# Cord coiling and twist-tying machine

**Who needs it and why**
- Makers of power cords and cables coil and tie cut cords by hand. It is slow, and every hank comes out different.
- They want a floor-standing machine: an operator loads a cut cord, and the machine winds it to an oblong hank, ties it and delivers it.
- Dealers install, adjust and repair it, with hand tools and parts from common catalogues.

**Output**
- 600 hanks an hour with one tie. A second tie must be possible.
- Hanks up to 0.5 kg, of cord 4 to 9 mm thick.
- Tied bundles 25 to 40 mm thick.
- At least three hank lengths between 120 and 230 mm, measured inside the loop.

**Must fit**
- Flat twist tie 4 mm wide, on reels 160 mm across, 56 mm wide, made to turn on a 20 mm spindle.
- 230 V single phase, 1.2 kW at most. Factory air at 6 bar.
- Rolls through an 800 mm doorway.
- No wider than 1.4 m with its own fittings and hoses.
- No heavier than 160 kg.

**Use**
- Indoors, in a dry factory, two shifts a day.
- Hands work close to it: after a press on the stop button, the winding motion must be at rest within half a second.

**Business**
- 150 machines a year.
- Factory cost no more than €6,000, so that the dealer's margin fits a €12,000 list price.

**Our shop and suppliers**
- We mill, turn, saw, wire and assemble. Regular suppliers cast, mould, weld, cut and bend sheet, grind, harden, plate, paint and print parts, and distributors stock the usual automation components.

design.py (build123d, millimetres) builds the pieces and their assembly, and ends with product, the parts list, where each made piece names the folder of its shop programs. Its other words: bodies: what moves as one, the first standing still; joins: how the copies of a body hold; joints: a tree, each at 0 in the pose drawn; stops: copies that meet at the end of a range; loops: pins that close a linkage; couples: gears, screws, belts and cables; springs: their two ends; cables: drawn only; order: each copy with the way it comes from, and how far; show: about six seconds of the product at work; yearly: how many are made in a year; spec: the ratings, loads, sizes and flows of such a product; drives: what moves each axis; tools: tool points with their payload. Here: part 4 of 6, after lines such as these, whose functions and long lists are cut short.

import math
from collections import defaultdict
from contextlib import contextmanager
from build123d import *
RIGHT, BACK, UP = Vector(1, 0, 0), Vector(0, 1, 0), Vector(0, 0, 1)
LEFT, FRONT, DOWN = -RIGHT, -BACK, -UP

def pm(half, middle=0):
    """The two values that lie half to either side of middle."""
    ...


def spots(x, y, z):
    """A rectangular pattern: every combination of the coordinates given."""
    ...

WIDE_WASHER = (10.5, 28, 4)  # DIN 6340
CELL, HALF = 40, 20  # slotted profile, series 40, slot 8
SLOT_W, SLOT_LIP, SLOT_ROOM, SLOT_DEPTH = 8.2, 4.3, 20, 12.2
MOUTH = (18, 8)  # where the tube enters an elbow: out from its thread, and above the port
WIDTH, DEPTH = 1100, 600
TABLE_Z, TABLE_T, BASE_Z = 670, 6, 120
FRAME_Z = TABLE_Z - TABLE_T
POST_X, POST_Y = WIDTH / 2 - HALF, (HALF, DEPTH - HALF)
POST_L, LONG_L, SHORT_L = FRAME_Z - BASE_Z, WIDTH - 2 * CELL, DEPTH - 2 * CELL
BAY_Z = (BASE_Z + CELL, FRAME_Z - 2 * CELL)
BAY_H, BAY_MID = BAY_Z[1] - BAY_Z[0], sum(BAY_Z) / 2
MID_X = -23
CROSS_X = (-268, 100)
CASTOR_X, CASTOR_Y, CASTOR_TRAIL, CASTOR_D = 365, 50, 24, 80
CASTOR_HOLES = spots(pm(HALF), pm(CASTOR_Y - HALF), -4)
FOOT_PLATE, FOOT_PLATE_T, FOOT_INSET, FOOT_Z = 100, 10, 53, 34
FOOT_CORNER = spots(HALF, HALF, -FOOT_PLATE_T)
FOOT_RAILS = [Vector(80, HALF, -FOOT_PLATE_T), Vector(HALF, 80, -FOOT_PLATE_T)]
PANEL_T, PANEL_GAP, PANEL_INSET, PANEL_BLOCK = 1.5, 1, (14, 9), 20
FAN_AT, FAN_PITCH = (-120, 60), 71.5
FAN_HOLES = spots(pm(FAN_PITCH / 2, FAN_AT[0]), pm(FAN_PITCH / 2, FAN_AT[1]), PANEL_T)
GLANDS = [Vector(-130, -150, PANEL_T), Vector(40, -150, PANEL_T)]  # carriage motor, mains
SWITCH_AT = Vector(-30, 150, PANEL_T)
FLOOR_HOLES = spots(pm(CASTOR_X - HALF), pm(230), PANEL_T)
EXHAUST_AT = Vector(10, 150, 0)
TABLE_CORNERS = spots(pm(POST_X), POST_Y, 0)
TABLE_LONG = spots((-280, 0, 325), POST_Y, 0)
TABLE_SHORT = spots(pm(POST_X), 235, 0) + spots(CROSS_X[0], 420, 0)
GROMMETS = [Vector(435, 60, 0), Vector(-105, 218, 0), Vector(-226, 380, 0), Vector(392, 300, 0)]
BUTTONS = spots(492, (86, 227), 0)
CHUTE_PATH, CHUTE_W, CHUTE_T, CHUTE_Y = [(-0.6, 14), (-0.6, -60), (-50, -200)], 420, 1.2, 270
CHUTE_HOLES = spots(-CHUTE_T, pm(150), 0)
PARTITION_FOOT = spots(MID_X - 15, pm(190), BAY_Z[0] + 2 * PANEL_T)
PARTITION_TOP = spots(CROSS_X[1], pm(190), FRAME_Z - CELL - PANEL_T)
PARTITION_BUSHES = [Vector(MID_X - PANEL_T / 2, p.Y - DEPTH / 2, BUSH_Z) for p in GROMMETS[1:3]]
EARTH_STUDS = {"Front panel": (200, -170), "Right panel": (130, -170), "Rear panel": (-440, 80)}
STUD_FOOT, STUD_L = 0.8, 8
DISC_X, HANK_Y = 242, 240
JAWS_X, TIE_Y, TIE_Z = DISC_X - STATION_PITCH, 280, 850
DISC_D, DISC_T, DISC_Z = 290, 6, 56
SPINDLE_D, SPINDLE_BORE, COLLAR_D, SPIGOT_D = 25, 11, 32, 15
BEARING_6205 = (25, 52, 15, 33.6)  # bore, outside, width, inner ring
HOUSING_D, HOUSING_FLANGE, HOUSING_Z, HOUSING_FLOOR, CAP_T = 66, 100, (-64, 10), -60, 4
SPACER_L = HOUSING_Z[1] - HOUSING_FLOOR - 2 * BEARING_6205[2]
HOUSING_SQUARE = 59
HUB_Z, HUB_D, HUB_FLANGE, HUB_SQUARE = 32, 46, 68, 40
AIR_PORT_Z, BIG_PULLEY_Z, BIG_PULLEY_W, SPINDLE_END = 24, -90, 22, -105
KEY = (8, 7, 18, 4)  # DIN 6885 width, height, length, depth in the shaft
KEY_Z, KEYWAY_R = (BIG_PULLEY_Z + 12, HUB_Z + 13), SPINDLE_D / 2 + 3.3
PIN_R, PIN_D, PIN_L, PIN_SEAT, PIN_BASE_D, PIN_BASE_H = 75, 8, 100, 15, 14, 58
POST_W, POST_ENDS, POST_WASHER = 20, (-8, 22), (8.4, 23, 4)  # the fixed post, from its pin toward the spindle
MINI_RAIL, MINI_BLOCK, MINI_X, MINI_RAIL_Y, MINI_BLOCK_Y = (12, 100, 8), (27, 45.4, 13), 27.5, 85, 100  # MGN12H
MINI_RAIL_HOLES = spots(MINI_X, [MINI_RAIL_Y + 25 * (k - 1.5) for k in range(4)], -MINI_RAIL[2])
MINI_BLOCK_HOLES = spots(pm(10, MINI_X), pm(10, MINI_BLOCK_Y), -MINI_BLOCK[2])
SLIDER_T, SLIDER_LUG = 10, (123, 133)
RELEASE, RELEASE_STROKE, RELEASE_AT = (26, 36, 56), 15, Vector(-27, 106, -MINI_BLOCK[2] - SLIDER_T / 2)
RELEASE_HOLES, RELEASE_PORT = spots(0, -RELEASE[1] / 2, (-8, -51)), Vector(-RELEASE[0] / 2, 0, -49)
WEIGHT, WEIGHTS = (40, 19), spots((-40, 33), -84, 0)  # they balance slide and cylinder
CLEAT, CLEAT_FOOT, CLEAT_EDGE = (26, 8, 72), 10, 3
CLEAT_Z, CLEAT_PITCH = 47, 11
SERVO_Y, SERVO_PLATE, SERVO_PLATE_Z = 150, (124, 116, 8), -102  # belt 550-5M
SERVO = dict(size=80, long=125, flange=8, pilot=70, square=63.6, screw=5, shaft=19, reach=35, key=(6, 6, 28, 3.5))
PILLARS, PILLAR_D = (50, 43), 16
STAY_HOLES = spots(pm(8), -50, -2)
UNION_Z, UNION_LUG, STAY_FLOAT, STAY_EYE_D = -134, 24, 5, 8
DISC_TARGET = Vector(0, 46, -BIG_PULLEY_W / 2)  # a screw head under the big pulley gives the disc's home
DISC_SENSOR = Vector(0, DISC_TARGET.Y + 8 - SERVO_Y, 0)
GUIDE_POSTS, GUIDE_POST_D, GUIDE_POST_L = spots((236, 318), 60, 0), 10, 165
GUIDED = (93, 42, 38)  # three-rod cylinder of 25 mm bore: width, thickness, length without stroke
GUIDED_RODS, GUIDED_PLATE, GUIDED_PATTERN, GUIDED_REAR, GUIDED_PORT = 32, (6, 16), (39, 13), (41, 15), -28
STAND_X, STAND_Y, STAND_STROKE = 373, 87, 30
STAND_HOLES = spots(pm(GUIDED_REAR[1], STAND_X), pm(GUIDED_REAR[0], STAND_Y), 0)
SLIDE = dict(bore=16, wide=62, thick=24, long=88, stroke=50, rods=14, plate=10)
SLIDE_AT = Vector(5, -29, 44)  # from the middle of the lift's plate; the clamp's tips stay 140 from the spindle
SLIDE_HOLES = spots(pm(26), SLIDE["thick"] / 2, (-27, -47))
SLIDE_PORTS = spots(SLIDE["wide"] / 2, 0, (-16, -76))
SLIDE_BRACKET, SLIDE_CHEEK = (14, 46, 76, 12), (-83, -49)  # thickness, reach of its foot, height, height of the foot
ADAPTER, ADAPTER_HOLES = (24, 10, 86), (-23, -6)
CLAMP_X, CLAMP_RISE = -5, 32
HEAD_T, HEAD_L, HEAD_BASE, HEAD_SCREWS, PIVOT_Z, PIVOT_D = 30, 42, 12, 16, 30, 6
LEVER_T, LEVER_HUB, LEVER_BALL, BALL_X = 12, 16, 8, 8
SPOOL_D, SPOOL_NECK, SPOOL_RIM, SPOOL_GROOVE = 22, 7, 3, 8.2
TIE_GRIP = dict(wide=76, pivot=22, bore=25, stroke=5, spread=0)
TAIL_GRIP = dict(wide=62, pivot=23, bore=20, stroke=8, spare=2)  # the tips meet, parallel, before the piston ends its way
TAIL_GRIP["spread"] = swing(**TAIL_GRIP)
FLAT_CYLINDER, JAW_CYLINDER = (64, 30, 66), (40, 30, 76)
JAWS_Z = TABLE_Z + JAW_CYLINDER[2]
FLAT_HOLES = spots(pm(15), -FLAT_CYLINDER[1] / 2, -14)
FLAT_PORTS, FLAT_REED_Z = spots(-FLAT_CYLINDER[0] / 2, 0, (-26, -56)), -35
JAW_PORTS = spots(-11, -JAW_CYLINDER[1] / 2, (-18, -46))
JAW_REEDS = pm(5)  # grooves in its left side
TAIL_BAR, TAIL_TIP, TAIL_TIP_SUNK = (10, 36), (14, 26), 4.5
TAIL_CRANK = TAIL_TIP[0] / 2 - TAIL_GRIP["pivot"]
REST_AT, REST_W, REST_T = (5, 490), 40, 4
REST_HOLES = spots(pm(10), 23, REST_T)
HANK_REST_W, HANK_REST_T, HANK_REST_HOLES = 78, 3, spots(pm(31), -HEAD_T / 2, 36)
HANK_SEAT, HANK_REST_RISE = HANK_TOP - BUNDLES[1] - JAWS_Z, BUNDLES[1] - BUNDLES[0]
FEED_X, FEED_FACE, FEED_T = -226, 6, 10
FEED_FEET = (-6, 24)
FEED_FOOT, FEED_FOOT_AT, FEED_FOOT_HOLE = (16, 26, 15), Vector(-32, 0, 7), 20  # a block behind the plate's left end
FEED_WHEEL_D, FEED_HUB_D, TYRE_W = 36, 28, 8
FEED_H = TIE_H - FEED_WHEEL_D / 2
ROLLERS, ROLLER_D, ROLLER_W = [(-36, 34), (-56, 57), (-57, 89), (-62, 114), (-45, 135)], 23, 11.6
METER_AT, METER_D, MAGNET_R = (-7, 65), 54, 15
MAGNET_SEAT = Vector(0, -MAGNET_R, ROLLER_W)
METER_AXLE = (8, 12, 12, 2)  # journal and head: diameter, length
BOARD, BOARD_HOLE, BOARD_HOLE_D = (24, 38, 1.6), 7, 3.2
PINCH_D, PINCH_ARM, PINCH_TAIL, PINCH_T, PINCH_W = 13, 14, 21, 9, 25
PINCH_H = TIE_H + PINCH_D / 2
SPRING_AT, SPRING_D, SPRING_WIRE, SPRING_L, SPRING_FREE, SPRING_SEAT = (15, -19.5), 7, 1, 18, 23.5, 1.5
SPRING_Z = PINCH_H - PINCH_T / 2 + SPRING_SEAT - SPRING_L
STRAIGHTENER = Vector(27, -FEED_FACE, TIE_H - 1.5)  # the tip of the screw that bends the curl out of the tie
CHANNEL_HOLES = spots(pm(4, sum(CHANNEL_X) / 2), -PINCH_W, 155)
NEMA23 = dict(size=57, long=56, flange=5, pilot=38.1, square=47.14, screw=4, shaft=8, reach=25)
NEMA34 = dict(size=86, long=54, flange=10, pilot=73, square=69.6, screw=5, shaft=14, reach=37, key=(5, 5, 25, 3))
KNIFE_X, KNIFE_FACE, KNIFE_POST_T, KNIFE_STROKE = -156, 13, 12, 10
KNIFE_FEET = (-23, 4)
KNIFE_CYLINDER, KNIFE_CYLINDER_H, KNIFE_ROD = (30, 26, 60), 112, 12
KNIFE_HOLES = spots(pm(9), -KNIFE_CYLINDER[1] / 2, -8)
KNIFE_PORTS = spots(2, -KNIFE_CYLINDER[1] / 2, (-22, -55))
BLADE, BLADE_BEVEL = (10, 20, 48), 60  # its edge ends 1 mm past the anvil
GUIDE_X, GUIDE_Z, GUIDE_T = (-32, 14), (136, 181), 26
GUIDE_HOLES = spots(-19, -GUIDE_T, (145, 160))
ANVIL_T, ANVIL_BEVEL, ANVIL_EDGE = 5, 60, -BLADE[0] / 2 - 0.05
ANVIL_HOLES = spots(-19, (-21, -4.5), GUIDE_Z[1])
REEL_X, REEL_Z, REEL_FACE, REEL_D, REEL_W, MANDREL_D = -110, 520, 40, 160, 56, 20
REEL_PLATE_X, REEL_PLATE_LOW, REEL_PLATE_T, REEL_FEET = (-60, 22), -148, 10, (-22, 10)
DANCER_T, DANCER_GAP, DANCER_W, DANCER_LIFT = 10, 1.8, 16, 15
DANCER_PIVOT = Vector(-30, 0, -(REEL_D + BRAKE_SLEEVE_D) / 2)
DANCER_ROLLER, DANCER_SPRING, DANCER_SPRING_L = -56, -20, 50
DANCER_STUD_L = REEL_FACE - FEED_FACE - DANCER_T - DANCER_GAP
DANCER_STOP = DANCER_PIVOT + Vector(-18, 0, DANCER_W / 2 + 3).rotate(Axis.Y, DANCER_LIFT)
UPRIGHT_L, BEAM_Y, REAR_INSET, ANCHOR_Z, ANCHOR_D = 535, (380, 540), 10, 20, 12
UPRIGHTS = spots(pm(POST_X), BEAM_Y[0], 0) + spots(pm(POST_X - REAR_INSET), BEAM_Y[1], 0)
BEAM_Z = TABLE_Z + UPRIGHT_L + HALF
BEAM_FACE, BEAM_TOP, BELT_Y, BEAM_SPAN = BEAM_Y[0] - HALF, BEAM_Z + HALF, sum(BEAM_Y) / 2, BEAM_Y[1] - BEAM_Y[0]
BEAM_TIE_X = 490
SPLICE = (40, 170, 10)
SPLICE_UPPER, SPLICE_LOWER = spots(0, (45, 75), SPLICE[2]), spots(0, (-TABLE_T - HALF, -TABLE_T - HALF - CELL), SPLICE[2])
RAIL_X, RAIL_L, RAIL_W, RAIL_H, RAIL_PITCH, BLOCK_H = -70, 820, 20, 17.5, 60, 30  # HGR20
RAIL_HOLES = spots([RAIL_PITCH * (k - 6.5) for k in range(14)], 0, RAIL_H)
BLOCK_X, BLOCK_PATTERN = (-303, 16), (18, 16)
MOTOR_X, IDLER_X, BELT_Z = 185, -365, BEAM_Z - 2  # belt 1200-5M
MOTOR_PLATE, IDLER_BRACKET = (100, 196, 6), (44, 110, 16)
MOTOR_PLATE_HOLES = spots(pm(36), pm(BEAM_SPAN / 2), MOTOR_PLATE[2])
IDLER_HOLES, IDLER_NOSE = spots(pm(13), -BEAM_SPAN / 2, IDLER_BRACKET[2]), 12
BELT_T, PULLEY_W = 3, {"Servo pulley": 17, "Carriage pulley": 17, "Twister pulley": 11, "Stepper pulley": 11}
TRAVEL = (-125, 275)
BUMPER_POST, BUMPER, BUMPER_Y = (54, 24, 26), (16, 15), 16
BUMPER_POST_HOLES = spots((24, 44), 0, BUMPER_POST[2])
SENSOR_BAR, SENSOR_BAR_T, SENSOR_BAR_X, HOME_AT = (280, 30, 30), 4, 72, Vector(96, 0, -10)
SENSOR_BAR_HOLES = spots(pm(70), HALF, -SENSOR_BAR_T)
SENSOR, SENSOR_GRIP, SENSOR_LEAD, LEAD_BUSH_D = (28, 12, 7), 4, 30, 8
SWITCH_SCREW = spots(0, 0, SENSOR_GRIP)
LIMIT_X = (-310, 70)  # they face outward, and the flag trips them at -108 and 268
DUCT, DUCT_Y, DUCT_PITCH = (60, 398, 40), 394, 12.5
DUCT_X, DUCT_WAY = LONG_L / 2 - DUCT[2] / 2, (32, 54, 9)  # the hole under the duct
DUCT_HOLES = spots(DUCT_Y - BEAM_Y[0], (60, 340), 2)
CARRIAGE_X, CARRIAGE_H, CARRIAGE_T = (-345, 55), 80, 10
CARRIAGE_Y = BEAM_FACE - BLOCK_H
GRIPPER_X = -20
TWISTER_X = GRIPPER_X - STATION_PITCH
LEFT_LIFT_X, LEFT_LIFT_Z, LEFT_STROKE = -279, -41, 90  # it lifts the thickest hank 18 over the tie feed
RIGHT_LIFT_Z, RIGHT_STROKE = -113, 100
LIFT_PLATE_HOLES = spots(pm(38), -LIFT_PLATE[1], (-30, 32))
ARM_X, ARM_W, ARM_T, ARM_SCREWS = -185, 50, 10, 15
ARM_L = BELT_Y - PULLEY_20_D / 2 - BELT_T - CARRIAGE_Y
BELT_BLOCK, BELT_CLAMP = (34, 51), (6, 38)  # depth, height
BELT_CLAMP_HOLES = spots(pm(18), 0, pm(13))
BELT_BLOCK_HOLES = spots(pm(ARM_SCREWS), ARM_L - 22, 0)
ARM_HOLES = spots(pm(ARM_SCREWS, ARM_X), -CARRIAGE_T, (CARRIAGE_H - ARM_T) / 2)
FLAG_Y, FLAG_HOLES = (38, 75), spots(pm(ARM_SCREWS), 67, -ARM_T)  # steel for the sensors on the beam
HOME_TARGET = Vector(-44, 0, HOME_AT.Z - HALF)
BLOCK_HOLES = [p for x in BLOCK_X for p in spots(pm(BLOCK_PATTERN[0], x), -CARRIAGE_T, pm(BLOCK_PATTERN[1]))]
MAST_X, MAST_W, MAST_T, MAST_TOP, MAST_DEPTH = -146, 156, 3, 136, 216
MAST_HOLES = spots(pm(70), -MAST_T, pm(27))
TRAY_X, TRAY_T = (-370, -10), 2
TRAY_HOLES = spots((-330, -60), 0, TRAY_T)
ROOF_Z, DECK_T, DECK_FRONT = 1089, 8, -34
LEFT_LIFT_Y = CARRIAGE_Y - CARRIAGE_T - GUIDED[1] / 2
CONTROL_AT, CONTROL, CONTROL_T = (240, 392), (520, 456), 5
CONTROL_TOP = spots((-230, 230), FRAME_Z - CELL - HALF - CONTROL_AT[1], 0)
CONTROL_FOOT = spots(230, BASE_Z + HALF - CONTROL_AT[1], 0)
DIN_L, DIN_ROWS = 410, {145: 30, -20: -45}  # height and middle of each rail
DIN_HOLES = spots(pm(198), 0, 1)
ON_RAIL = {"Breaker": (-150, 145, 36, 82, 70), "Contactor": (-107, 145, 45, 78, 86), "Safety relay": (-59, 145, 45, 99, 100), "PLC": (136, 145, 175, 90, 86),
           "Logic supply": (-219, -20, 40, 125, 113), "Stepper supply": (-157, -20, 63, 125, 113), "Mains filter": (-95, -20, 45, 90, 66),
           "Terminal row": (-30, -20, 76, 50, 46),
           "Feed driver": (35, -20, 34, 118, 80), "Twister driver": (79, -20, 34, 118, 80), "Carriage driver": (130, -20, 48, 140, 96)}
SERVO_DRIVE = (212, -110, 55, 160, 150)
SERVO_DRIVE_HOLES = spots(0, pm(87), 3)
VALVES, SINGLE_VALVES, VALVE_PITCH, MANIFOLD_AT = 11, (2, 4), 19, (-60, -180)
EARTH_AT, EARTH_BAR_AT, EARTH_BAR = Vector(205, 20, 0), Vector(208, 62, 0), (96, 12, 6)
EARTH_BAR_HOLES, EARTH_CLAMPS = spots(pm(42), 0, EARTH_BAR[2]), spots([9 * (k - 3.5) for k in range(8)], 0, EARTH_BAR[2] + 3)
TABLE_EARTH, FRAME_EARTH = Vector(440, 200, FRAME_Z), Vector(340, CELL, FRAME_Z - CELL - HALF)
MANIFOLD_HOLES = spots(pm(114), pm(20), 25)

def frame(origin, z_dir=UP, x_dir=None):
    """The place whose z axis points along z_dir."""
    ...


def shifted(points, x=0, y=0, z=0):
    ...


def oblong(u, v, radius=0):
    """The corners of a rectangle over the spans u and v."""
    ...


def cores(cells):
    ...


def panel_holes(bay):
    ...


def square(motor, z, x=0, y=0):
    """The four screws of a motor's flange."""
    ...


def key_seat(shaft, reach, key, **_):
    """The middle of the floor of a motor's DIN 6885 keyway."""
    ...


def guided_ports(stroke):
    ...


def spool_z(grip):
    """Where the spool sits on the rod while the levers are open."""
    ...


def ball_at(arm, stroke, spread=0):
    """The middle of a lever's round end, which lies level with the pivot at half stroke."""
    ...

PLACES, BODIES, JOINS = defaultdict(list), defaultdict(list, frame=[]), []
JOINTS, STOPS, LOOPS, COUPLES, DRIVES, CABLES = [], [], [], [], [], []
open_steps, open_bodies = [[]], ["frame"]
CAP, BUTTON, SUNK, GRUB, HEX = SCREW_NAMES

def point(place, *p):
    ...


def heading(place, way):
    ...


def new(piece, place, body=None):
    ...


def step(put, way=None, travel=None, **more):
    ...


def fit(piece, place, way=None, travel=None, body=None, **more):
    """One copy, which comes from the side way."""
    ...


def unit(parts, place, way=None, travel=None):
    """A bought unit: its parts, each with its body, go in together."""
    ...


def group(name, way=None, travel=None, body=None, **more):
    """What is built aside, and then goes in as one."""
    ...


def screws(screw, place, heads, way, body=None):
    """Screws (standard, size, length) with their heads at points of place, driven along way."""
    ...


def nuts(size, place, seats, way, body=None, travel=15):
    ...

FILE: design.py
def slot_nuts(size, place, heads, way, grip, slot):
    """A hammer nut for each screw that passes through grip into a slot running along slot."""
    inward = heading(place, way)
    for p in heads:
        mouth = point(place, p + way * grip)
        fit(f"Slot nut M{size}", frame(mouth, inward, slot), -inward, 15, turn={"at": list(mouth), "axis": list(inward), "angle": 90})


def mount(piece, place, screw, heads, way, slot=None, grip=0, body=None, travel=None):
    """A piece and its screws, in tapped holes or in the slot of a profile."""
    if slot:
        slot_nuts(screw[1], place, heads, way, grip, slot)
    copy = fit(piece, place, heading(place, -way), travel, body)
    screws(screw, place, heads, way, body)
    return copy


def set_pulley(piece, place, seat, way, body):
    """A pulley with its set screw on the key or flat that lies seat from the axis."""
    copy = fit(piece, place, way, 45, body)
    screws((GRUB, 4, 6), place, spots(seat + 6, 0, PULLEY_W[piece] / 2 + 5), LEFT, body)
    return copy


def keyed_pulley(piece, key, motor, flange, place, body):
    """The key carries the torque; the set screw only keeps the pulley in its place."""
    floor = key_seat(**motor)
    fit(key, flange * Pos(floor), heading(flange, RIGHT), 20, body)
    set_pulley(piece, place, floor.X + motor["key"][1], heading(flange, UP), body)


def elbows(place, points, out, toward, piece="Elbow", body=None):
    """Fittings in the ports at points, each with its mouth turned toward; gives the start of each one's tube."""
    seats = [frame(point(place, p), heading(place, out), way) for p, way in zip(points, toward)]
    step([new(piece, seat, body) for seat in seats], heading(place, out), 15)
    return [[point(seat, MOUTH[0] + lead, 0, MOUTH[1]) for lead in (0, 22)] for seat in seats]


def joint(name, kind, on, moves, at, axis, span=None, **more):
    JOINTS.append({"name": name, "type": kind, "on": on, "moves": moves, "at": list(at), "axis": list(axis), **({"range": list(span)} if span else {}), **more})


def drive(name, by, rated, peak, speed, **more):
    DRIVES.append({"joint": name, "by": list(by), "rated": rated, "peak": peak, "speed": speed, **more})


def reed_switch(place, p, out, cylinder, body=None):
    """A switch in the groove at p of a cylinder, which opens toward out; gives the start of its lead."""
    seat = place * frame(p, UP, UP.cross(out))
    JOINS.append([fit("Reed switch", seat, heading(place, out), 10, body), cylinder, "clamp"])  # its own set screw wedges it in the groove
    return [point(seat, 0, -lead, 0) for lead in (0, 14)]


def air_slide(name, on, moves, parts, at, axis, stroke, bore, speed, pistons=1, pulls_by=0, spring=0, ends_on=None, **more):
    """A cylinder's joint, its two end stops and its force at 0.5 and 0.55 MPa; pulls_by is the rod of one that works on its way in."""
    area = pistons * math.pi * (bore ** 2 - pulls_by ** 2) / 4
    joint(name, "slide", on, moves, at, axis, (0, stroke), **more)
    STOPS.extend({"joint": name, "at": end, "between": list(pair[::-1])} for end, pair in ((0, parts), (stroke, ends_on or parts)))
    drive(name, parts, round(0.5 * area - spring), round(0.55 * area - spring), speed)


def earth_screw(seat):
    """A screw and washer for the lug of one earth wire; gives the last corners of that wire."""
    mount("Toothed washer M5", seat, (BUTTON, 5, 8), spots(0, 0, 1), DOWN, travel=15)
    return [point(seat, 0, 0, z) for z in (45, 3.7)]


def screwed_rail(piece, place, ends, way, travel, cells=1):
    """A profile with a button screw in each tapped core; the heads slide into the slots of its neighbours."""
    with group(f"{piece} {len(PLACES[piece]) + 1} with screws", way, travel):
        fit(piece, place)
        for end in ends:
            screws((BUTTON, 8, 16), place, spots(0, cores(cells), end + SLOT_LIP if end else -SLOT_LIP), DOWN if end else UP)


def fit_panel(piece, x, y, out, bay):
    place = frame(Vector(x, y, BAY_MID) + out * PANEL_BLOCK / 2, out, UP.cross(out))
    for p in panel_holes(bay):
        upper = p.Y > 0
        clip = fit("Panel block", frame(point(place, p.X, math.copysign(BAY_H / 2, p.Y), -PANEL_BLOCK / 2), DOWN if upper else UP, out), DOWN if upper else UP, 12)
        JOINS.append([clip, PANEL_RAILS[piece][upper], "snap"])
    with group(piece, out):
        sheet = fit(piece, place)
        if piece in EARTH_STUDS:
            seat = place * frame((*EARTH_STUDS[piece], 0), DOWN)
            JOINS.append([fit("Earth stud", seat, -out), sheet, "weld"])
            fit("Toothed washer M4", seat * Pos(0, 0, STUD_FOOT), -out)
            nuts(4, seat, spots(0, 0, STUD_FOOT + 0.8), UP)
            bonded.append([point(seat, 0, 0, z) for z in (24, STUD_L)])
        if piece == "Right panel":
            fit("Fan", place * Pos(*FAN_AT), -out)
            screws((BUTTON, 4, 10), place, FAN_HOLES, DOWN)
            for part, nut, seats in (("Cable gland", "Gland nut", GLANDS), ("Main switch", "Ring nut", [SWITCH_AT])):
                for p in seats:
                    fit(part, place * Pos(p), out)
                    fit(nut, place * frame(p + DOWN * PANEL_T, DOWN), -out)
    screws((BUTTON, 5, 12), place, panel_holes(bay), DOWN)
    return place


def fit_bearing(number, place, way, inner_body):
    return unit({f"Bearing {number} outer": None, f"Bearing {number} inner": inner_body}, place, way)


def lever_gripper(name, on, grip, place, cylinder, piston, head, lever, **more):
    """Cylinder, slotted head, spool and two bell cranks; gives each lever's place and body."""
    rod_body, ahead = f"{name} rod", heading(place, UP)
    parts = unit({cylinder: None, piston: rod_body}, place)
    fork = mount(head, place, (CAP, 4, 20), spots(pm(HEAD_SCREWS), 0, HEAD_BASE), DOWN)
    air_slide(name, on, rod_body, parts, point(place, 0, 0, -10), -ahead, grip["stroke"], grip["bore"], 80, pulls_by=8, **more)
    sides = {f"{name} lever {k + 1}": place * Rot(0, 0, 180 * k) for k in (0, 1)}
    levers = {body: side * Pos(grip["pivot"], 0, PIVOT_Z) * Rot(0, grip["spread"], 0) for body, side in sides.items()}
    with group(f"{name} levers", ahead, body=rod_body):
        fit("Spool", place * Pos(0, 0, spool_z(grip)))
        for body, seat in levers.items():
            fit(lever, seat, heading(sides[body], RIGHT), body=body)
    screws((BUTTON, 4, 20), place, spots(0, 0, spool_z(grip) + 2 * SPOOL_RIM + SPOOL_GROOVE), DOWN, rod_body)
    for body, seat in levers.items():
        axis = heading(seat, BACK)
        JOINS.append([fit("Pivot pin", frame(point(seat, 0, -HEAD_T / 2, 0), axis), axis), fork, "press"])
        joint(body, "hinge", on, body, seat.position, axis)
        ball = point(seat, ball_at(grip["pivot"] - BALL_X, grip["stroke"], grip["spread"]))
        LOOPS.append({"type": "slot", "between": [rod_body, body], "at": list(ball), "axis": list(axis), "along": list(heading(place, RIGHT))})
    return levers


# ---- Cabinet frame
LOW_Z, HIGH_Z = BASE_Z + HALF, FRAME_Z - CELL
PANEL_RAILS = {"Front panel": ("Bottom rail-1", "Top rail-1"), "Rear panel": ("Bottom rail-2", "Top rail-2"),
               "Left panel": ("Cross rail-3", "Wide cross rail-3"), "Right panel": ("Cross rail-4", "Wide cross rail-4")}
screwed_rail("Bottom rail", frame((-LONG_L / 2, POST_Y[0], LOW_Z), RIGHT, BACK), (0, LONG_L), None, None)
screwed_rail("Middle post", Pos(MID_X, POST_Y[0], BAY_Z[0]), (0, BAY_H), LEFT, 560)
for side in pm(1):
    screwed_rail("Wide cross rail", frame((side * CASTOR_X, CELL, LOW_Z), BACK, UP), (0, SHORT_L), RIGHT * side, 220, cells=2)
screwed_rail("Bottom rail", frame((-LONG_L / 2, POST_Y[1], LOW_Z), RIGHT, BACK), (0, LONG_L), RIGHT, WIDTH)
screwed_rail("Top rail", frame((-LONG_L / 2, POST_Y[0], HIGH_Z), RIGHT, BACK), (0, LONG_L), RIGHT, WIDTH, cells=2)
for x, side in zip(CROSS_X, (LEFT, RIGHT)):
    screwed_rail("Cross rail", frame((x, CELL, FRAME_Z - HALF), BACK, UP), (0, SHORT_L), side, 460)
screwed_rail("Top rail", frame((-LONG_L / 2, POST_Y[1], HIGH_Z), RIGHT, BACK), (0, LONG_L), RIGHT, WIDTH, cells=2)
floor = Pos(0, DEPTH / 2, BAY_Z[0])
slot_nuts(5, floor, FLOOR_HOLES, DOWN, PANEL_T, BACK)
fit("Floor panel", floor, RIGHT, WIDTH)
mount("Magnet catch", Pos(MID_X, CELL, BAY_MID), (BUTTON, 5, 12), spots(0, 3, pm(12)), FRONT, UP, 3, travel=40)
partition = Pos(0, DEPTH / 2)
slot_nuts(5, partition, PARTITION_TOP, UP, PANEL_T, BACK)
fit("Partition", partition, RIGHT, 620)

step([new("Toothed washer M5", partition * frame(p, DOWN)) for p in PARTITION_TOP], DOWN)
screws((BUTTON, 5, 12), partition, shifted(PARTITION_TOP, z=-1), UP)
screws((BUTTON, 5, 10), partition, PARTITION_FOOT, DOWN)
nuts(5, partition, shifted(PARTITION_FOOT, z=-2 * PANEL_T), DOWN)
for p in PARTITION_BUSHES:
    JOINS.append([fit("Partition grommet", partition * frame(p, LEFT), LEFT, 20), "Partition-1", "snap"])
screws((BUTTON, 5, 12), floor, FLOOR_HOLES, DOWN)
exhaust = floor * Pos(EXHAUST_AT)
fit("Exhaust silencer", exhaust, DOWN, 20)
fit("Gland nut", exhaust * Pos(0, 0, PANEL_T), UP, 20)
frame_earth = frame(FRAME_EARTH, BACK)
mount("Earth terminal", frame_earth, (BUTTON, 5, 12), spots(0, 0, 3), DOWN, RIGHT, 3, travel=15)
bonded = [[point(frame_earth, 0, 0, z) for z in (45, 5.7)], [point(partition, PARTITION_TOP[0] + DOWN * z) for z in (150, 3.7)]]

# ---- Control plate
controls = frame((CONTROL_AT[0], DEPTH - CELL - CONTROL_T, CONTROL_AT[1]), FRONT, RIGHT)
manifold, earth_bar = controls * Pos(*MANIFOLD_AT), controls * Pos(EARTH_BAR_AT)
slot_nuts(6, controls, CONTROL_TOP + CONTROL_FOOT, DOWN, CONTROL_T, RIGHT)
with group("control plate", RIGHT, 600):
    fit("Control plate", controls)
    din_rails = {y: mount("DIN rail", controls * Pos(x, y), (BUTTON, 4, 6), DIN_HOLES, DOWN) for y, x in DIN_ROWS.items()}
    mount("Servo drive", controls * Pos(*SERVO_DRIVE[:2]), (BUTTON, 4, 8), SERVO_DRIVE_HOLES, DOWN)
    mount("Valve manifold", manifold, (CAP, 4, 30), MANIFOLD_HOLES, DOWN)
    mount("Earth bar", earth_bar, (BUTTON, 4, 10), EARTH_BAR_HOLES, DOWN)
    plate_earth = earth_screw(controls * Pos(EARTH_AT))
screws((BUTTON, 6, 12), controls, CONTROL_TOP + CONTROL_FOOT, DOWN)
for name, (x, y, *_) in ON_RAIL.items():
    JOINS.append([fit(name, controls * Pos(x, y), FRONT), din_rails[y], "snap"])
mount("Chute", Pos(CROSS_X[0] - HALF, CHUTE_Y, FRAME_Z - HALF), (BUTTON, 5, 12), CHUTE_HOLES, RIGHT, BACK, CHUTE_T)
step([new("Corner post", Pos(p)) for p in spots(pm(POST_X), POST_Y, BASE_Z)], UP, 600)
for x in pm(POST_X):
    screwed_rail("Cross rail", frame((x, CELL, LOW_Z), BACK, UP), (0, SHORT_L), UP, 600)
    screwed_rail("Wide cross rail", frame((x, CELL, HIGH_Z), BACK, RIGHT), (0, SHORT_L), UP, 120, cells=2)

# ---- Castors, and feet that are screwed up for moving and down for work
for k, (x, y) in enumerate(oblong(pm(WIDTH / 2), (0, DEPTH))):
    corner = Pos(x, y, BASE_Z) * Rot(0, 0, 90 * k)
    for p, slot in zip(FOOT_RAILS, (RIGHT, BACK)):
        slot_nuts(6, corner, [p], UP, FOOT_PLATE_T, heading(corner, slot))
    mount("Foot plate", corner, (BUTTON, 6, 20), FOOT_RAILS, UP)
    screws((BUTTON, 8, 20), corner, FOOT_CORNER, UP)
    nuts(12, corner, spots(FOOT_INSET, FOOT_INSET, -FOOT_PLATE_T), DOWN)
    unit({"Foot stem": None, "Foot pad": None}, corner * Pos(FOOT_INSET, FOOT_INSET, FOOT_Z - BASE_Z), DOWN)
for k, (x, y, inward) in enumerate((x, y, inward) for x in pm(CASTOR_X) for y, inward in ((CASTOR_Y, 1), (DEPTH - CASTOR_Y, -1))):
    castor, fork, wheel = Pos(x, y, BASE_Z), f"castor {k + 1}", f"wheel {k + 1}"
    axle = frame((x + CASTOR_TRAIL, y, CASTOR_D / 2), BACK)
    for p in CASTOR_HOLES:
        slot_nuts(6, castor, [p], UP, -p.Z, BACK if p.Y * inward > 0 else RIGHT)
    step([new("Castor plate", castor), new("Castor fork", castor, fork), new("Castor wheel", axle, wheel), new("Castor tread", axle, wheel)], DOWN)
    screws((BUTTON, 6, 12), castor, CASTOR_HOLES, UP)
    joint(fork, "hinge", "frame", fork, (x, y, BASE_Z - 17), UP)
    joint(wheel, "hinge", fork, wheel, axle.position, BACK)

# ---- The table and its stations
table = Pos(0, 0, TABLE_Z)
under_table = Pos(0, 0, FRAME_Z)
winder = Pos(DISC_X, HANK_Y, TABLE_Z)
LIFTS_UP = {"left lift": LEFT_STROKE, "right lift": RIGHT_STROKE}
ROLLER_PLAY = Pos(0, 0, FEED_FACE - ROLLER_W / 2)
slot_nuts(6, table, TABLE_LONG, DOWN, TABLE_T, RIGHT)
slot_nuts(6, table, TABLE_SHORT, DOWN, TABLE_T, BACK)
with group("table", UP, 400):
    fit("Table", table)
    for p in GROMMETS:
        JOINS.append([fit("Grommet", table * Pos(p), UP), "Table-1", "snap"])
    JOINS.append([fit("Duct bush", table * Pos(DUCT_X, DUCT_Y), UP), "Table-1", "snap"])
    for p, parts in zip(BUTTONS, ({"Stop button": None, "Stop mushroom": None}, {"Start button": None, "Start cap": None})):
        unit(parts, table * Pos(p), UP)
        fit("Ring nut", under_table * frame(p, DOWN), DOWN)
    bonded.append(earth_screw(frame(TABLE_EARTH, DOWN)))

    # Spindle: the collar, both inner rings, the spacers and the pulley are drawn tight by the nut; the cap holds the outer rings.
    fit("Spindle housing", winder, UP)
    between = HOUSING_FLOOR + BEARING_6205[2]
    fit_bearing(6205, winder * Pos(0, 0, HOUSING_FLOOR), UP, "disc")
    fit("Outer spacer", winder * Pos(0, 0, between), UP)
    fit("Inner spacer", winder * Pos(0, 0, between), UP, body="disc")
    fit_bearing(6205, winder * Pos(0, 0, between + SPACER_L), UP, "disc")
    mount("Bearing cap", winder * Pos(0, 0, HOUSING_Z[1]), (BUTTON, 6, 20), spots(pm(HOUSING_SQUARE / 2), pm(HOUSING_SQUARE / 2), CAP_T), DOWN)
    fit("Spindle", winder, UP, body="disc")
    fit("Pulley spacer", winder * Pos(0, 0, BIG_PULLEY_Z + BIG_PULLEY_W), DOWN, body="disc")
    step([new("Key", winder * Pos(SPINDLE_D / 2 - KEY[3], 0, z), "disc") for z in KEY_Z], RIGHT, 20)
    belt_z = BIG_PULLEY_Z + BIG_PULLEY_W / 2
    fit("Spindle pulley", winder * Pos(0, 0, belt_z), DOWN, body="disc")
    screws((BUTTON, 6, 12), winder * Pos(0, 0, belt_z), [DISC_TARGET], UP, "disc")
    fit("Spindle lock nut", winder * frame((0, 0, BIG_PULLEY_Z), DOWN), DOWN, body="disc")
    spindle_air, = elbows(winder, spots(1 - COLLAR_D / 2, 0, AIR_PORT_Z), LEFT, [FRONT], "Small elbow", "disc")
    fit("Disc hub", winder * Pos(0, 0, HUB_Z), UP, body="disc")
    with group("winding disc", UP, body="disc"):
        disc = winder * Pos(0, 0, DISC_Z)
        fit("Winding disc", disc)
        # Air holds the sliding post out against the hank's pull; vented, it gives way and the hank comes off.
        mount("Post rail", disc, (CAP, 3, 8), shifted(MINI_RAIL_HOLES, z=4.5), UP)
        fit("Post block", disc, BACK, body="sliding post")
        release = disc * frame(RELEASE_AT, BACK, RIGHT)
        release_parts = unit({"Release cylinder": None, "Release piston": "sliding post"}, release, DOWN)
        screws((SUNK, 4, 12), release, shifted(RELEASE_HOLES, y=-DISC_T), BACK)
        release_air, = elbows(release, [RELEASE_PORT], LEFT, [FRONT], "Small elbow")
        with group("post slider", DOWN, body="sliding post"):
            fit("Post slider", disc)
            fit("Sliding post", disc * Pos(0, PIN_R, DISC_T), UP)
            screws((HEX, 8, 25), disc, spots(0, PIN_R, -MINI_BLOCK[2] - SLIDER_T), UP)
        screws((CAP, 3, 10), disc, shifted(MINI_BLOCK_HOLES, z=3 - SLIDER_T), UP, "sliding post")
        screws((BUTTON, 4, 16), disc, spots(RELEASE_AT.X, SLIDER_LUG[1], RELEASE_AT.Z), FRONT, "sliding post")
        step([new("Balance weight", disc * frame(p, DOWN)) for p in WEIGHTS], DOWN)
        screws((SUNK, 5, 16), disc, shifted(WEIGHTS, z=DISC_T), DOWN)
        fixed_post = disc * Pos(0, -PIN_R, DISC_T)
        with group("fixed post", UP):
            fit("Fixed post", fixed_post)
            mount("Cord cleat", fixed_post * Pos(0, POST_ENDS[1], CLEAT_Z), (BUTTON, 4, 16), spots(pm(CLEAT_PITCH / 2), CLEAT[1], 0), FRONT)
        mount("Post washer", fixed_post * frame((0, sum(POST_ENDS) / 2, -DISC_T), DOWN), (HEX, 8, 25), spots(0, 0, POST_WASHER[2]), DOWN)
        for base, y, body in (("Fixed post-1", -PIN_R, "disc"), ("Sliding post-1", PIN_R, "sliding post")):
            JOINS.append([fit("Winding pin", disc * Pos(0, y, DISC_T + PIN_BASE_H - PIN_SEAT), UP, body=body), base, "press"])
    screws((SUNK, 5, 16), disc, spots(pm(HUB_SQUARE / 2), pm(HUB_SQUARE / 2), DISC_T), DOWN, "disc")
    mount("Wide washer", disc * Pos(0, 0, DISC_T), (BUTTON, 10, 20), spots(0, 0, WIDE_WASHER[2]), DOWN, body="disc")
    servo = winder * Pos(0, SERVO_Y, SERVO_PLATE_Z)
    pillars = spots(pm(PILLARS[0]), pm(PILLARS[1]), 0)
    step([new("Servo pillar", servo * Pos(p + UP * SERVO_PLATE[2])) for p in pillars], DOWN)
    screws((SUNK, 6, 16), servo, shifted(pillars, z=-SERVO_PLATE_Z), DOWN)
    with group("servo", DOWN):
        servo_parts = unit({"Servo case": None, "Servo rotor": "servo rotor"}, servo)
        keyed_pulley("Servo pulley", "Servo key", SERVO, servo, winder * frame((0, SERVO_Y, belt_z), DOWN, RIGHT), "servo rotor")
        fit("Servo plate", servo, UP)
        screws((CAP, 5, 16), servo, square(SERVO, -SERVO["flange"]), UP)
    fit("Spindle belt", winder * frame((0, 0, belt_z), UP, BACK), in_place="wound")  # laid slack over its pulleys, then tightened
    screws((CAP, 6, 20), servo, pillars, UP)
    unit({"Union case": None, "Union rotor": "disc"}, winder * Pos(0, 0, SPINDLE_END), DOWN)
    disc_sensor = servo * frame(DISC_SENSOR, UP, FRONT)
    with group("union stay", DOWN):
        fit("Union stay", servo)
        mount("Proximity switch", disc_sensor, (CAP, 3, 8), SWITCH_SCREW, DOWN)
    screws((BUTTON, 4, 10), servo, STAY_HOLES, UP)
    fit("Roller screw", winder * frame((0, UNION_LUG, UNION_Z), BACK), BACK, 30)
    union_air, = elbows(winder, spots(0, 0, SPINDLE_END - 44), DOWN, [LEFT])
    joint("disc", "hinge", "frame", "disc", point(winder, 0, 0, -25), UP)
    joint("servo rotor", "hinge", "frame", "servo rotor", servo.position, UP)
    COUPLES.append({"follows": "servo rotor", "drive": "disc", "between": ["Servo pulley-1", "Spindle pulley-1"], "belt": "Spindle belt-1"})
    drive("disc", servo_parts, 7, 20, 4680)
    air_slide("post release", "disc", "sliding post", release_parts, point(disc, MINI_X, MINI_BLOCK_Y, -6), FRONT, RELEASE_STROKE, 20, 75, spring=15)

    # Tie feed: the stepper's wheel pushes the tie through the channel, over the blade and across the jaws.
    feed = Pos(FEED_X, TIE_Y + FEED_FACE, TABLE_Z)
    with group("tie feed", UP):
        fit("Feed plate", feed)
        feed_foot = feed * Pos(FEED_FOOT_AT.X, FEED_T)
        fit("Feed foot", feed_foot, BACK)
        screws((BUTTON, 4, 20), feed, [FEED_FOOT_AT], BACK)
        feed_motor = feed * frame((0, FEED_T, FEED_H), FRONT, DOWN)
        feed_parts = unit({"Stepper case": None, "Stepper rotor": "feed wheel"}, feed_motor, BACK)
        screws((CAP, 4, 12), feed_motor, square(NEMA23, -NEMA23["flange"]), UP)
        feed_wheel = feed_motor * Pos(0, 0, FEED_T + FEED_FACE)
        fit("Feed hub", feed_wheel, FRONT, body="feed wheel")
        screws((GRUB, 3, 6), feed_wheel, spots(NEMA23["shaft"] / 2 - 0.5 + 6, 0, TYRE_W / 2 + 3), LEFT, "feed wheel")
        JOINS.append([fit("Feed tyre", feed_wheel * Pos(0, 0, -TYRE_W / 2), FRONT, body="feed wheel"), "Feed hub-1", "glue"])
        mount("Tie channel", feed, (CAP, 3, 30), CHANNEL_HOLES, BACK)
        screws((GRUB, 5, 12), feed, [STRAIGHTENER + UP * 12], DOWN)  # set until the tie leaves straight
        spring_seat = feed * Pos(PINCH_ARM + SPRING_AT[0], SPRING_AT[1], SPRING_Z)
        fit("Pinch spring", spring_seat, UP)
        pinch = feed * Pos(PINCH_ARM, 0, PINCH_H)
        with group("pinch lever", UP, body="pinch lever"):
            fit("Pinch lever", pinch)
            unit({"Bearing 624 inner": None, "Bearing 624 outer": "pinch roller"}, pinch * frame((-PINCH_ARM, -FEED_FACE - 2.5, 0), BACK), LEFT)
            JOINS.append([fit("Pinch axle", pinch * frame((-PINCH_ARM, -14.2, 0), BACK), FRONT), "Pinch lever-1", "press"])
        fit("Lever screw", pinch * frame((0, 0, 0), FRONT), FRONT)
        for k, (x, z) in enumerate(ROLLERS):
            seat, roller = feed * frame((x, 0, z), FRONT), f"roller {k + 1}"
            fit("Tie roller", seat * ROLLER_PLAY, FRONT, body=roller)
            fit("Roller screw", seat, FRONT)
            joint(roller, "hinge", "frame", roller, point(seat, 0, 0, FEED_FACE), BACK)
        meter = feed * frame((METER_AT[0], 0, METER_AT[1]), FRONT, RIGHT)
        fit("Meter wheel", meter * ROLLER_PLAY, FRONT, body="meter wheel")
        mount("Magnet", meter * ROLLER_PLAY * Pos(MAGNET_SEAT), (SUNK, 3, 10), spots(0, 0, 0), DOWN, body="meter wheel")
        fit("Meter axle", meter, FRONT)
        board = meter * Pos(0, 0, METER_AXLE[1] + METER_AXLE[3])
        mount("Sensor board", board, (BUTTON, 3, 25), spots(0, 0, BOARD[2]), DOWN)
    screws((CAP, 5, 16), feed, spots(FEED_FEET, FEED_T / 2, -TABLE_T), UP)
    screws((CAP, 5, 20), feed_foot, spots(0, FEED_FOOT_HOLE, FEED_FOOT[2]), DOWN)
    joint("tie feed", "hinge", "frame", "feed wheel", feed_motor.position, BACK)
    drive("tie feed", feed_parts, 0.9, 1.2, 1600)
    joint("meter wheel", "hinge", "frame", "meter wheel", point(meter, 0, 0, FEED_FACE), BACK)  # the tie turns it, the rollers and the reel
    joint("pinch lever", "hinge", "frame", "pinch lever", point(pinch, 0, -PINCH_W / 2, 0), BACK, (0, 11))
    joint("pinch roller", "hinge", "pinch lever", "pinch roller", point(pinch, -PINCH_ARM, -FEED_FACE, 0), BACK)
    STOPS += [{"joint": "pinch lever", "at": 0, "between": ["Bearing 624 outer-1", "Feed tyre-1"]}, {"joint": "pinch lever", "at": 11, "between": ["Pinch lever-1", "Tie channel-1"]}]
    COUPLES.append({"follows": "pinch roller", "drive": "tie feed", "between": ["Bearing 624 outer-1", "Feed tyre-1"], "friction": True})

    # Knife: the blade rises past the anvil's edge.
    knife = Pos(KNIFE_X, TIE_Y + KNIFE_FACE, TABLE_Z)
    with group("knife", UP):
        fit("Knife post", knife)
        knife_cylinder = knife * Pos(0, -KNIFE_FACE, KNIFE_CYLINDER_H)
        knife_parts = unit({"Knife cylinder": None, "Knife piston": "blade"}, knife_cylinder, FRONT)
        screws((CAP, 4, 30), knife_cylinder, shifted(KNIFE_HOLES, y=4), BACK)
        fit("Blade", knife * frame((-BLADE[0] / 2, -0.1, KNIFE_CYLINDER_H + KNIFE_ROD), RIGHT, UP), UP, body="blade")
        mount("Knife guide", knife, (CAP, 5, 30), shifted(GUIDE_HOLES, y=5.5), BACK)
        mount("Anvil", knife * Pos(0, 0, GUIDE_Z[1]), (BUTTON, 3, 10), shifted(ANVIL_HOLES, z=ANVIL_T - GUIDE_Z[1]), DOWN)
        knife_air = elbows(knife_cylinder, KNIFE_PORTS, FRONT, [(2, 0, -1), RIGHT])
        station_reeds = [reed_switch(knife_cylinder, (KNIFE_CYLINDER[0] / 2, 0, -43), RIGHT, knife_parts[0])]
    screws((CAP, 5, 16), knife, spots(KNIFE_FEET, KNIFE_POST_T / 2, -TABLE_T), UP)
    air_slide("knife", "frame", "blade", knife_parts, knife_cylinder.position, UP, KNIFE_STROKE, 20, 100)

    # Tie jaws
    jaws = Pos(JAWS_X, TIE_Y, JAWS_Z)
    with group("tie jaws", UP):
        lever_gripper("jaws", "frame", TIE_GRIP, jaws, "Jaw cylinder", "Jaw piston", "Jaw head", "Tie jaw")
        jaw_air = elbows(jaws, JAW_PORTS, FRONT, [(-1, 0, -1), (-3, 0, -1)])
        station_reeds += [reed_switch(jaws, (-JAW_CYLINDER[0] / 2, y, -25 - way), LEFT, "Jaw cylinder-1") for y, way in zip(JAW_REEDS, (TIE_GRIP["stroke"], 0))]
        saddle = fit("Hank rest", jaws, FRONT, body="hank rest")
        saddle_screws = screws((BUTTON, 4, 10), jaws, shifted(HANK_REST_HOLES, y=-HANK_REST_T), BACK)
    screws((CAP, 5, 16), under_table, spots(pm(HEAD_SCREWS - 2, JAWS_X), TIE_Y, 0), UP)
    joint("hank rest", "slide", "frame", "hank rest", point(jaws, 0, -HEAD_T / 2, PIVOT_Z), UP, (0, HANK_REST_RISE), holds_by=[saddle_screws[0], saddle])
    STOPS += [{"joint": "hank rest", "at": end, "between": [saddle, saddle_screws[0]]} for end in (0, HANK_REST_RISE)]
    mount("Cord rest", table * Pos(*REST_AT), (BUTTON, 5, 10), REST_HOLES, DOWN)

    for p in GUIDE_POSTS:
        fit("Guide post", table * Pos(p), UP)
    screws((CAP, 6, 16), under_table, GUIDE_POSTS, UP)
    guide_lift = frame((STAND_X, STAND_Y, TABLE_Z + GUIDED[2] + STAND_STROKE), UP, BACK)
    with group("cord guide", UP):
        guide_lift_parts = unit({"Guide lift body": None, "Guide lift rods": "guide"}, guide_lift)
        guide_lift_air = elbows(guide_lift, guided_ports(STAND_STROKE), FRONT, [BACK, (0, 2, 1)], "Flow control")
        guide_lift_reed = reed_switch(guide_lift, (6, -GUIDED[1] / 2, -22 - STAND_STROKE), FRONT, guide_lift_parts[0])
        guide_top = Pos(point(guide_lift, 0, 0, GUIDED_PLATE[1]))
        mount("Slide bracket", guide_top, (CAP, 6, 20), spots(-GUIDED_PATTERN[1], pm(GUIDED_PATTERN[0]), SLIDE_BRACKET[3]), DOWN, body="guide")
        slide = guide_top * frame(SLIDE_AT, BACK, UP)
        slide_parts = unit({"Guide slide body": "guide", "Guide slide rods": "tail clamp"}, slide, RIGHT)
        screws((CAP, 4, 35), slide, SLIDE_HOLES, FRONT, "guide")
        slide_air = elbows(slide, SLIDE_PORTS, RIGHT, [RIGHT, RIGHT], "Slide throttle", "guide")
        slide_reed = reed_switch(slide, (0, SLIDE["thick"] / 2, -21 - SLIDE["stroke"]), BACK, slide_parts[0], "guide")  # the disc turns only while it finds the slide in
        adapter = Pos(point(slide, 0, 0, 2 + SLIDE["plate"]))
        mount("Clamp adapter", adapter, (CAP, 4, 16), spots(0, ADAPTER[1], ADAPTER_HOLES), FRONT, body="tail clamp")
        air_slide("guide lift", "frame", "guide", guide_lift_parts, guide_lift.position, UP, STAND_STROKE, 25, 100)
        air_slide("guide slide", "guide", "tail clamp", slide_parts, slide.position, BACK, SLIDE["stroke"], SLIDE["bore"], 200, pistons=2)
        tail = adapter * frame((CLAMP_X + FLAT_HOLES[0].Z, ADAPTER[1] + FLAT_CYLINDER[1] / 2, CLAMP_RISE), LEFT, DOWN)
        with group("tail clamp", BACK, body="tail clamp"):
            tail_levers = lever_gripper("tail", "tail clamp", TAIL_GRIP, tail, "Grip cylinder", "Grip piston", "Narrow head", "Tail lever", ends_on=["Tail tip-1", "Tail tip-2"])
            for body, seat in tail_levers.items():
                mount("Tail tip", seat * Pos(TAIL_CRANK, 0, TAIL_BAR[1]), (CAP, 4, 30), spots(0, 0, TAIL_TIP[1] - TAIL_TIP_SUNK), DOWN, body=body)
            tail_reed = reed_switch(tail, (FLAT_CYLINDER[0] / 2, 0, FLAT_REED_Z), RIGHT, "Grip cylinder-1")
            # The regulator sits in the port that shuts the clamp, and so sets the cord's pull.
            tail_air = [*elbows(tail, FLAT_PORTS[:1], LEFT, [(1, -1, 0)], "Clamp regulator"), *elbows(tail, FLAT_PORTS[1:], LEFT, [(1, -1, 0)])]
        screws((CAP, 4, 35), tail, shifted(FLAT_HOLES, y=4), BACK, "tail clamp")
    screws((CAP, 6, 16), under_table, STAND_HOLES, UP)

    # Tie reel: the tie lifts the dancer against its spring, which takes the rubber-sleeved brake pin off the reel's rims; at rest it presses with 10 N.
    reel = Pos(REEL_X, TIE_Y + REEL_FACE, REEL_Z)
    dancer = reel * Pos(DANCER_PIVOT + FRONT * DANCER_GAP)
    with group("reel holder", DOWN):
        fit("Reel plate", reel)
        JOINS.append([fit("Stop pin", reel * frame(DANCER_STOP + BACK * REEL_PLATE_T, FRONT), FRONT), "Reel plate-1", "press"])
        fit("Mandrel", reel * frame((0, 0, 0), FRONT), FRONT)
        screws((BUTTON, 8, 20), reel, spots(0, REEL_PLATE_T, 0), FRONT)
        fit("Washer M6", reel * frame(DANCER_PIVOT, FRONT), FRONT)
        with group("dancer", FRONT, body="dancer"):
            fit("Dancer arm", dancer)
            fit("Dancer stud", dancer * frame((DANCER_ROLLER, -DANCER_T, 0), FRONT), FRONT)
            brake = dancer * frame((-DANCER_PIVOT.X, -DANCER_T, 0), FRONT)
            JOINS.append([fit("Brake pin", brake, FRONT), fit("Brake sleeve", brake, FRONT), "press"])
            screws((SUNK, 5, 20), dancer, spots((DANCER_ROLLER, -DANCER_PIVOT.X), 0, 0), FRONT)
            dancer_seat = dancer * frame((DANCER_ROLLER, -DANCER_T - DANCER_STUD_L, 0), FRONT)
            fit("Tie roller", dancer_seat * ROLLER_PLAY, FRONT, body="dancer roller")
            fit("Roller screw", dancer_seat, FRONT)
        fit("Roller screw", reel * frame(DANCER_PIVOT, FRONT), FRONT)
        spring_eye = dancer * frame((DANCER_SPRING, -DANCER_T - 4.1, 0), DOWN, RIGHT)
        fit("Dancer spring", spring_eye, FRONT)
        fit("Roller screw", dancer * frame((DANCER_SPRING, -DANCER_T, 0), FRONT), FRONT, body="dancer")
        fit("Spring post", reel * frame(DANCER_PIVOT + Vector(DANCER_SPRING, 0, -DANCER_SPRING_L), FRONT), FRONT)
        fit("Tie reel", reel * frame((0, -REEL_FACE, 0), FRONT), FRONT, body="reel")
        mount("Wide washer", reel * frame((0, -REEL_FACE - REEL_W / 2 - 0.2, 0), FRONT), (BUTTON, 10, 20), spots(0, 0, WIDE_WASHER[2]), DOWN)
    screws((SUNK, 5, 16), reel, spots(REEL_FEET, REEL_PLATE_T / 2, TABLE_Z - REEL_Z), DOWN)
    joint("reel", "hinge", "frame", "reel", point(reel, 0, -REEL_FACE, 0), BACK)
    joint("dancer", "hinge", "frame", "dancer", point(dancer, 0, -DANCER_T / 2, 0), BACK, (0, DANCER_LIFT))
    joint("dancer roller", "hinge", "dancer", "dancer roller", point(dancer_seat, 0, 0, ROLLER_W / 2), BACK)
    STOPS += [{"joint": "dancer", "at": 0, "between": ["Brake pin-1", "Tie reel-1"]}, {"joint": "dancer", "at": DANCER_LIFT, "between": ["Dancer arm-1", "Stop pin-1"]}]

    # Uprights, each on a screw from below in a cross nut
    for p in UPRIGHTS:
        screwed_rail("Upright", table * Pos(p), (UPRIGHT_L,), UP, None)
        fit("Anchor nut", table * frame(p + UP * ANCHOR_Z, FRONT, UP), FRONT, 50)
    screws((SUNK, 6, 35), under_table, UPRIGHTS, UP)
screws((BUTTON, 8, 16), table, TABLE_CORNERS, DOWN)
screws((BUTTON, 6, 16), table, TABLE_LONG + TABLE_SHORT, DOWN)
for out in (LEFT, RIGHT):
    splice = frame(out * WIDTH / 2 + Vector(0, BEAM_Y[0], TABLE_Z), out, UP.cross(out))
    slot_nuts(6, splice, SPLICE_LOWER, DOWN, SPLICE[2], BACK)
    mount("Splice plate", splice, (BUTTON, 6, 20), SPLICE_UPPER, DOWN, UP, SPLICE[2])
    screws((BUTTON, 6, 20), splice, SPLICE_LOWER, DOWN)
duct = frame((LONG_L / 2, DUCT_Y, TABLE_Z), LEFT, FRONT)
slot_nuts(5, duct, DUCT_HOLES, DOWN, 2, UP)
fit("Duct", duct, UP, UPRIGHT_L + 20)
screws((BUTTON, 5, 12), duct, DUCT_HOLES, DOWN)
JOINS.append([fit("Duct lid", duct, LEFT, 20), "Duct-1", "snap"])

# ---- Gantry
fit("Front beam", frame((-WIDTH / 2, BEAM_Y[0], BEAM_Z), RIGHT, BACK), RIGHT, 1200)
bumpers = []
for end, side in zip(TRAVEL, pm(1)):
    post = frame((ARM_X + end + side * (ARM_W / 2 + BUMPER[1]), BEAM_FACE + CELL, BEAM_Z), BACK, RIGHT * side)
    mount("Bumper post", post, (CAP, 6, 35), BUMPER_POST_HOLES, DOWN, RIGHT, BUMPER_POST[2])
    bumpers.append(fit("Bumper", post * frame((0, 0, BUMPER_Y), LEFT), LEFT * side, 20))
for side in pm(1):
    screwed_rail("Beam tie", frame((side * BEAM_TIE_X, BEAM_FACE + CELL, BEAM_Z), BACK, UP), (0, BEAM_SPAN - CELL), RIGHT * side, 120)
fit("Rear beam", frame((REAR_INSET - WIDTH / 2, BEAM_Y[1], BEAM_Z), RIGHT, BACK), RIGHT, 1200)
for bar, y, inset in zip(("Front beam-1", "Rear beam-1"), BEAM_Y, (0, REAR_INSET)):
    for out in (LEFT, RIGHT):
        JOINS.append([fit("End cap", frame(out * (WIDTH / 2 - inset) + Vector(0, y, BEAM_Z), out, UP), out), bar, "press"])
sensor_bar = Pos(SENSOR_BAR_X, BEAM_FACE, BEAM_Z - HALF)
mount("Sensor bar", sensor_bar, (BUTTON, 5, 12), SENSOR_BAR_HOLES, UP, RIGHT, SENSOR_BAR_T, travel=50)
JOINS.append([fit("Lead grommet", sensor_bar * frame(HOME_AT + LEFT * SENSOR_LEAD, FRONT), FRONT, 20), "Sensor bar-1", "snap"])
beam_sensors = [sensor_bar * frame(HOME_AT, FRONT, RIGHT)] + [frame((x, BEAM_Y[0], BEAM_TOP), UP, out) for x, out in zip(LIMIT_X, (LEFT, RIGHT))]
mount("Proximity switch", beam_sensors[0], (CAP, 3, 8), SWITCH_SCREW, DOWN)
for seat in beam_sensors[1:]:
    mount("Proximity switch", seat, (CAP, 3, 12), SWITCH_SCREW, DOWN, RIGHT, SENSOR_GRIP)
rail = frame((RAIL_X, BEAM_FACE, BEAM_Z), FRONT, RIGHT)
mount("Guide rail", rail, (CAP, 5, 20), shifted(RAIL_HOLES, z=-8.5), DOWN, RIGHT, RAIL_H - 8.5)
JOINS += [[plug, "Guide rail-1", "press"] for plug in step([new("Rail plug", rail * frame(p, DOWN)) for p in RAIL_HOLES], FRONT)]
step([new("Guide block", rail * Pos(x - RAIL_X, 0), "carriage") for x in BLOCK_X], LEFT, 700)
motor_plate = Pos(MOTOR_X, BELT_Y, BEAM_TOP)
carriage_motor = motor_plate * frame((0, 0, MOTOR_PLATE[2]), DOWN, RIGHT)
slot_nuts(6, motor_plate, MOTOR_PLATE_HOLES, DOWN, MOTOR_PLATE[2], RIGHT)
with group("carriage drive", UP):
    carriage_parts = unit({"Carriage motor": None, "Carriage rotor": "carriage rotor", "Carriage motor cap": None}, carriage_motor)
    keyed_pulley("Carriage pulley", "Carriage key", NEMA34, carriage_motor, Pos(MOTOR_X, BELT_Y, BELT_Z), "carriage rotor")
    fit("Motor plate", motor_plate, DOWN)
    screws((CAP, 5, 16), carriage_motor, square(NEMA34, -NEMA34["flange"]), UP)
screws((SUNK, 6, 16), motor_plate, MOTOR_PLATE_HOLES, DOWN)
idler = Pos(IDLER_X, BELT_Y, BELT_Z)
mount("Idler bracket", Pos(IDLER_X, BELT_Y, BEAM_TOP), (CAP, 6, 20), shifted(IDLER_HOLES, z=-6.5), DOWN, RIGHT, IDLER_BRACKET[2] - 6.5)
unit({"Idler core": None, "Idler pulley": "idler"}, idler, DOWN, 60)
screws((CAP, 8, 50), idler, spots(0, 0, -12), UP)
fit("Carriage belt", idler, in_place="wound")  # laid slack over its pulleys, then tightened
belt_face = Pos(ARM_X, CARRIAGE_Y + ARM_L, BELT_Z)
fit("Belt block", belt_face, UP, body="carriage")
fit("Belt clamp", belt_face * Pos(0, BELT_T), UP, body="carriage")
screws((CAP, 4, 16), belt_face, shifted(BELT_CLAMP_HOLES, y=BELT_T + BELT_CLAMP[0]), FRONT, "carriage")
mount("Chain tray", Pos(0, BEAM_Y[1], BEAM_TOP), (BUTTON, 5, 12), TRAY_HOLES, DOWN, RIGHT, TRAY_T)

# ---- Carriage
carriage = Pos(0, CARRIAGE_Y, BEAM_Z)
belt_arm = carriage * Pos(ARM_X, 0, CARRIAGE_H / 2)
open_bodies.append("carriage")

with group("carriage plate", FRONT):
    fit("Carriage plate", carriage)
    nuts(8, carriage, [HOME_TARGET], BACK)
    screws((HEX, 8, 25), carriage, [HOME_TARGET + BACK * 16], FRONT)  # its head is set to pass the home sensor, and locked by the nut
screws((CAP, 5, 10), carriage, shifted(BLOCK_HOLES, y=5.5), BACK)
with group("belt arm", UP):
    fit("Belt arm", belt_arm)
    mount("Sensor flag", belt_arm, (BUTTON, 4, 8), shifted(FLAG_HOLES, z=-PANEL_T), UP)
screws((CAP, 5, 12), belt_arm, shifted(BELT_BLOCK_HOLES, z=-5.5), DOWN)
screws((CAP, 4, 16), carriage, shifted(ARM_HOLES, y=4.5), BACK)
mount("Lift plate", carriage * Pos(GRIPPER_X, -CARRIAGE_T), (SUNK, 5, 16), LIFT_PLATE_HOLES, BACK)
mount("Chain mast", carriage * Pos(MAST_X, -CARRIAGE_T), (BUTTON, 5, 10), MAST_HOLES, BACK)
joint("carriage", "slide", "frame", "carriage", (sum(BLOCK_X) / 2, BEAM_FACE - RAIL_H / 2, BEAM_Z), RIGHT, TRAVEL, after=LIFTS_UP)
STOPS += [{"joint": "carriage", "at": end, "between": ["Belt block-1", bumper]} for end, bumper in zip(TRAVEL, bumpers)]
joint("carriage rotor", "hinge", "frame", "carriage rotor", carriage_motor.position, UP)
joint("idler", "hinge", "frame", "idler", idler.position, UP)
COUPLES += [{"follows": "carriage rotor", "drive": "carriage", "ratio": 3.6, "between": ["Carriage pulley-1", "Belt clamp-1"], "belt": "Carriage belt-1"},
            {"follows": "idler", "drive": "carriage rotor", "between": ["Idler pulley-1", "Carriage pulley-1"], "belt": "Carriage belt-1"}]
drive("carriage", carriage_parts[:2], 125, 188, 700)

# ---- Left head: the stepper turns a hollow shaft with the pincer that pinches and twists the tie
left_lift = frame((LEFT_LIFT_X, LEFT_LIFT_Y, BEAM_Z + LEFT_LIFT_Z), DOWN, LEFT)
twister = Pos(TWISTER_X, TIE_Y, ROOF_Z)
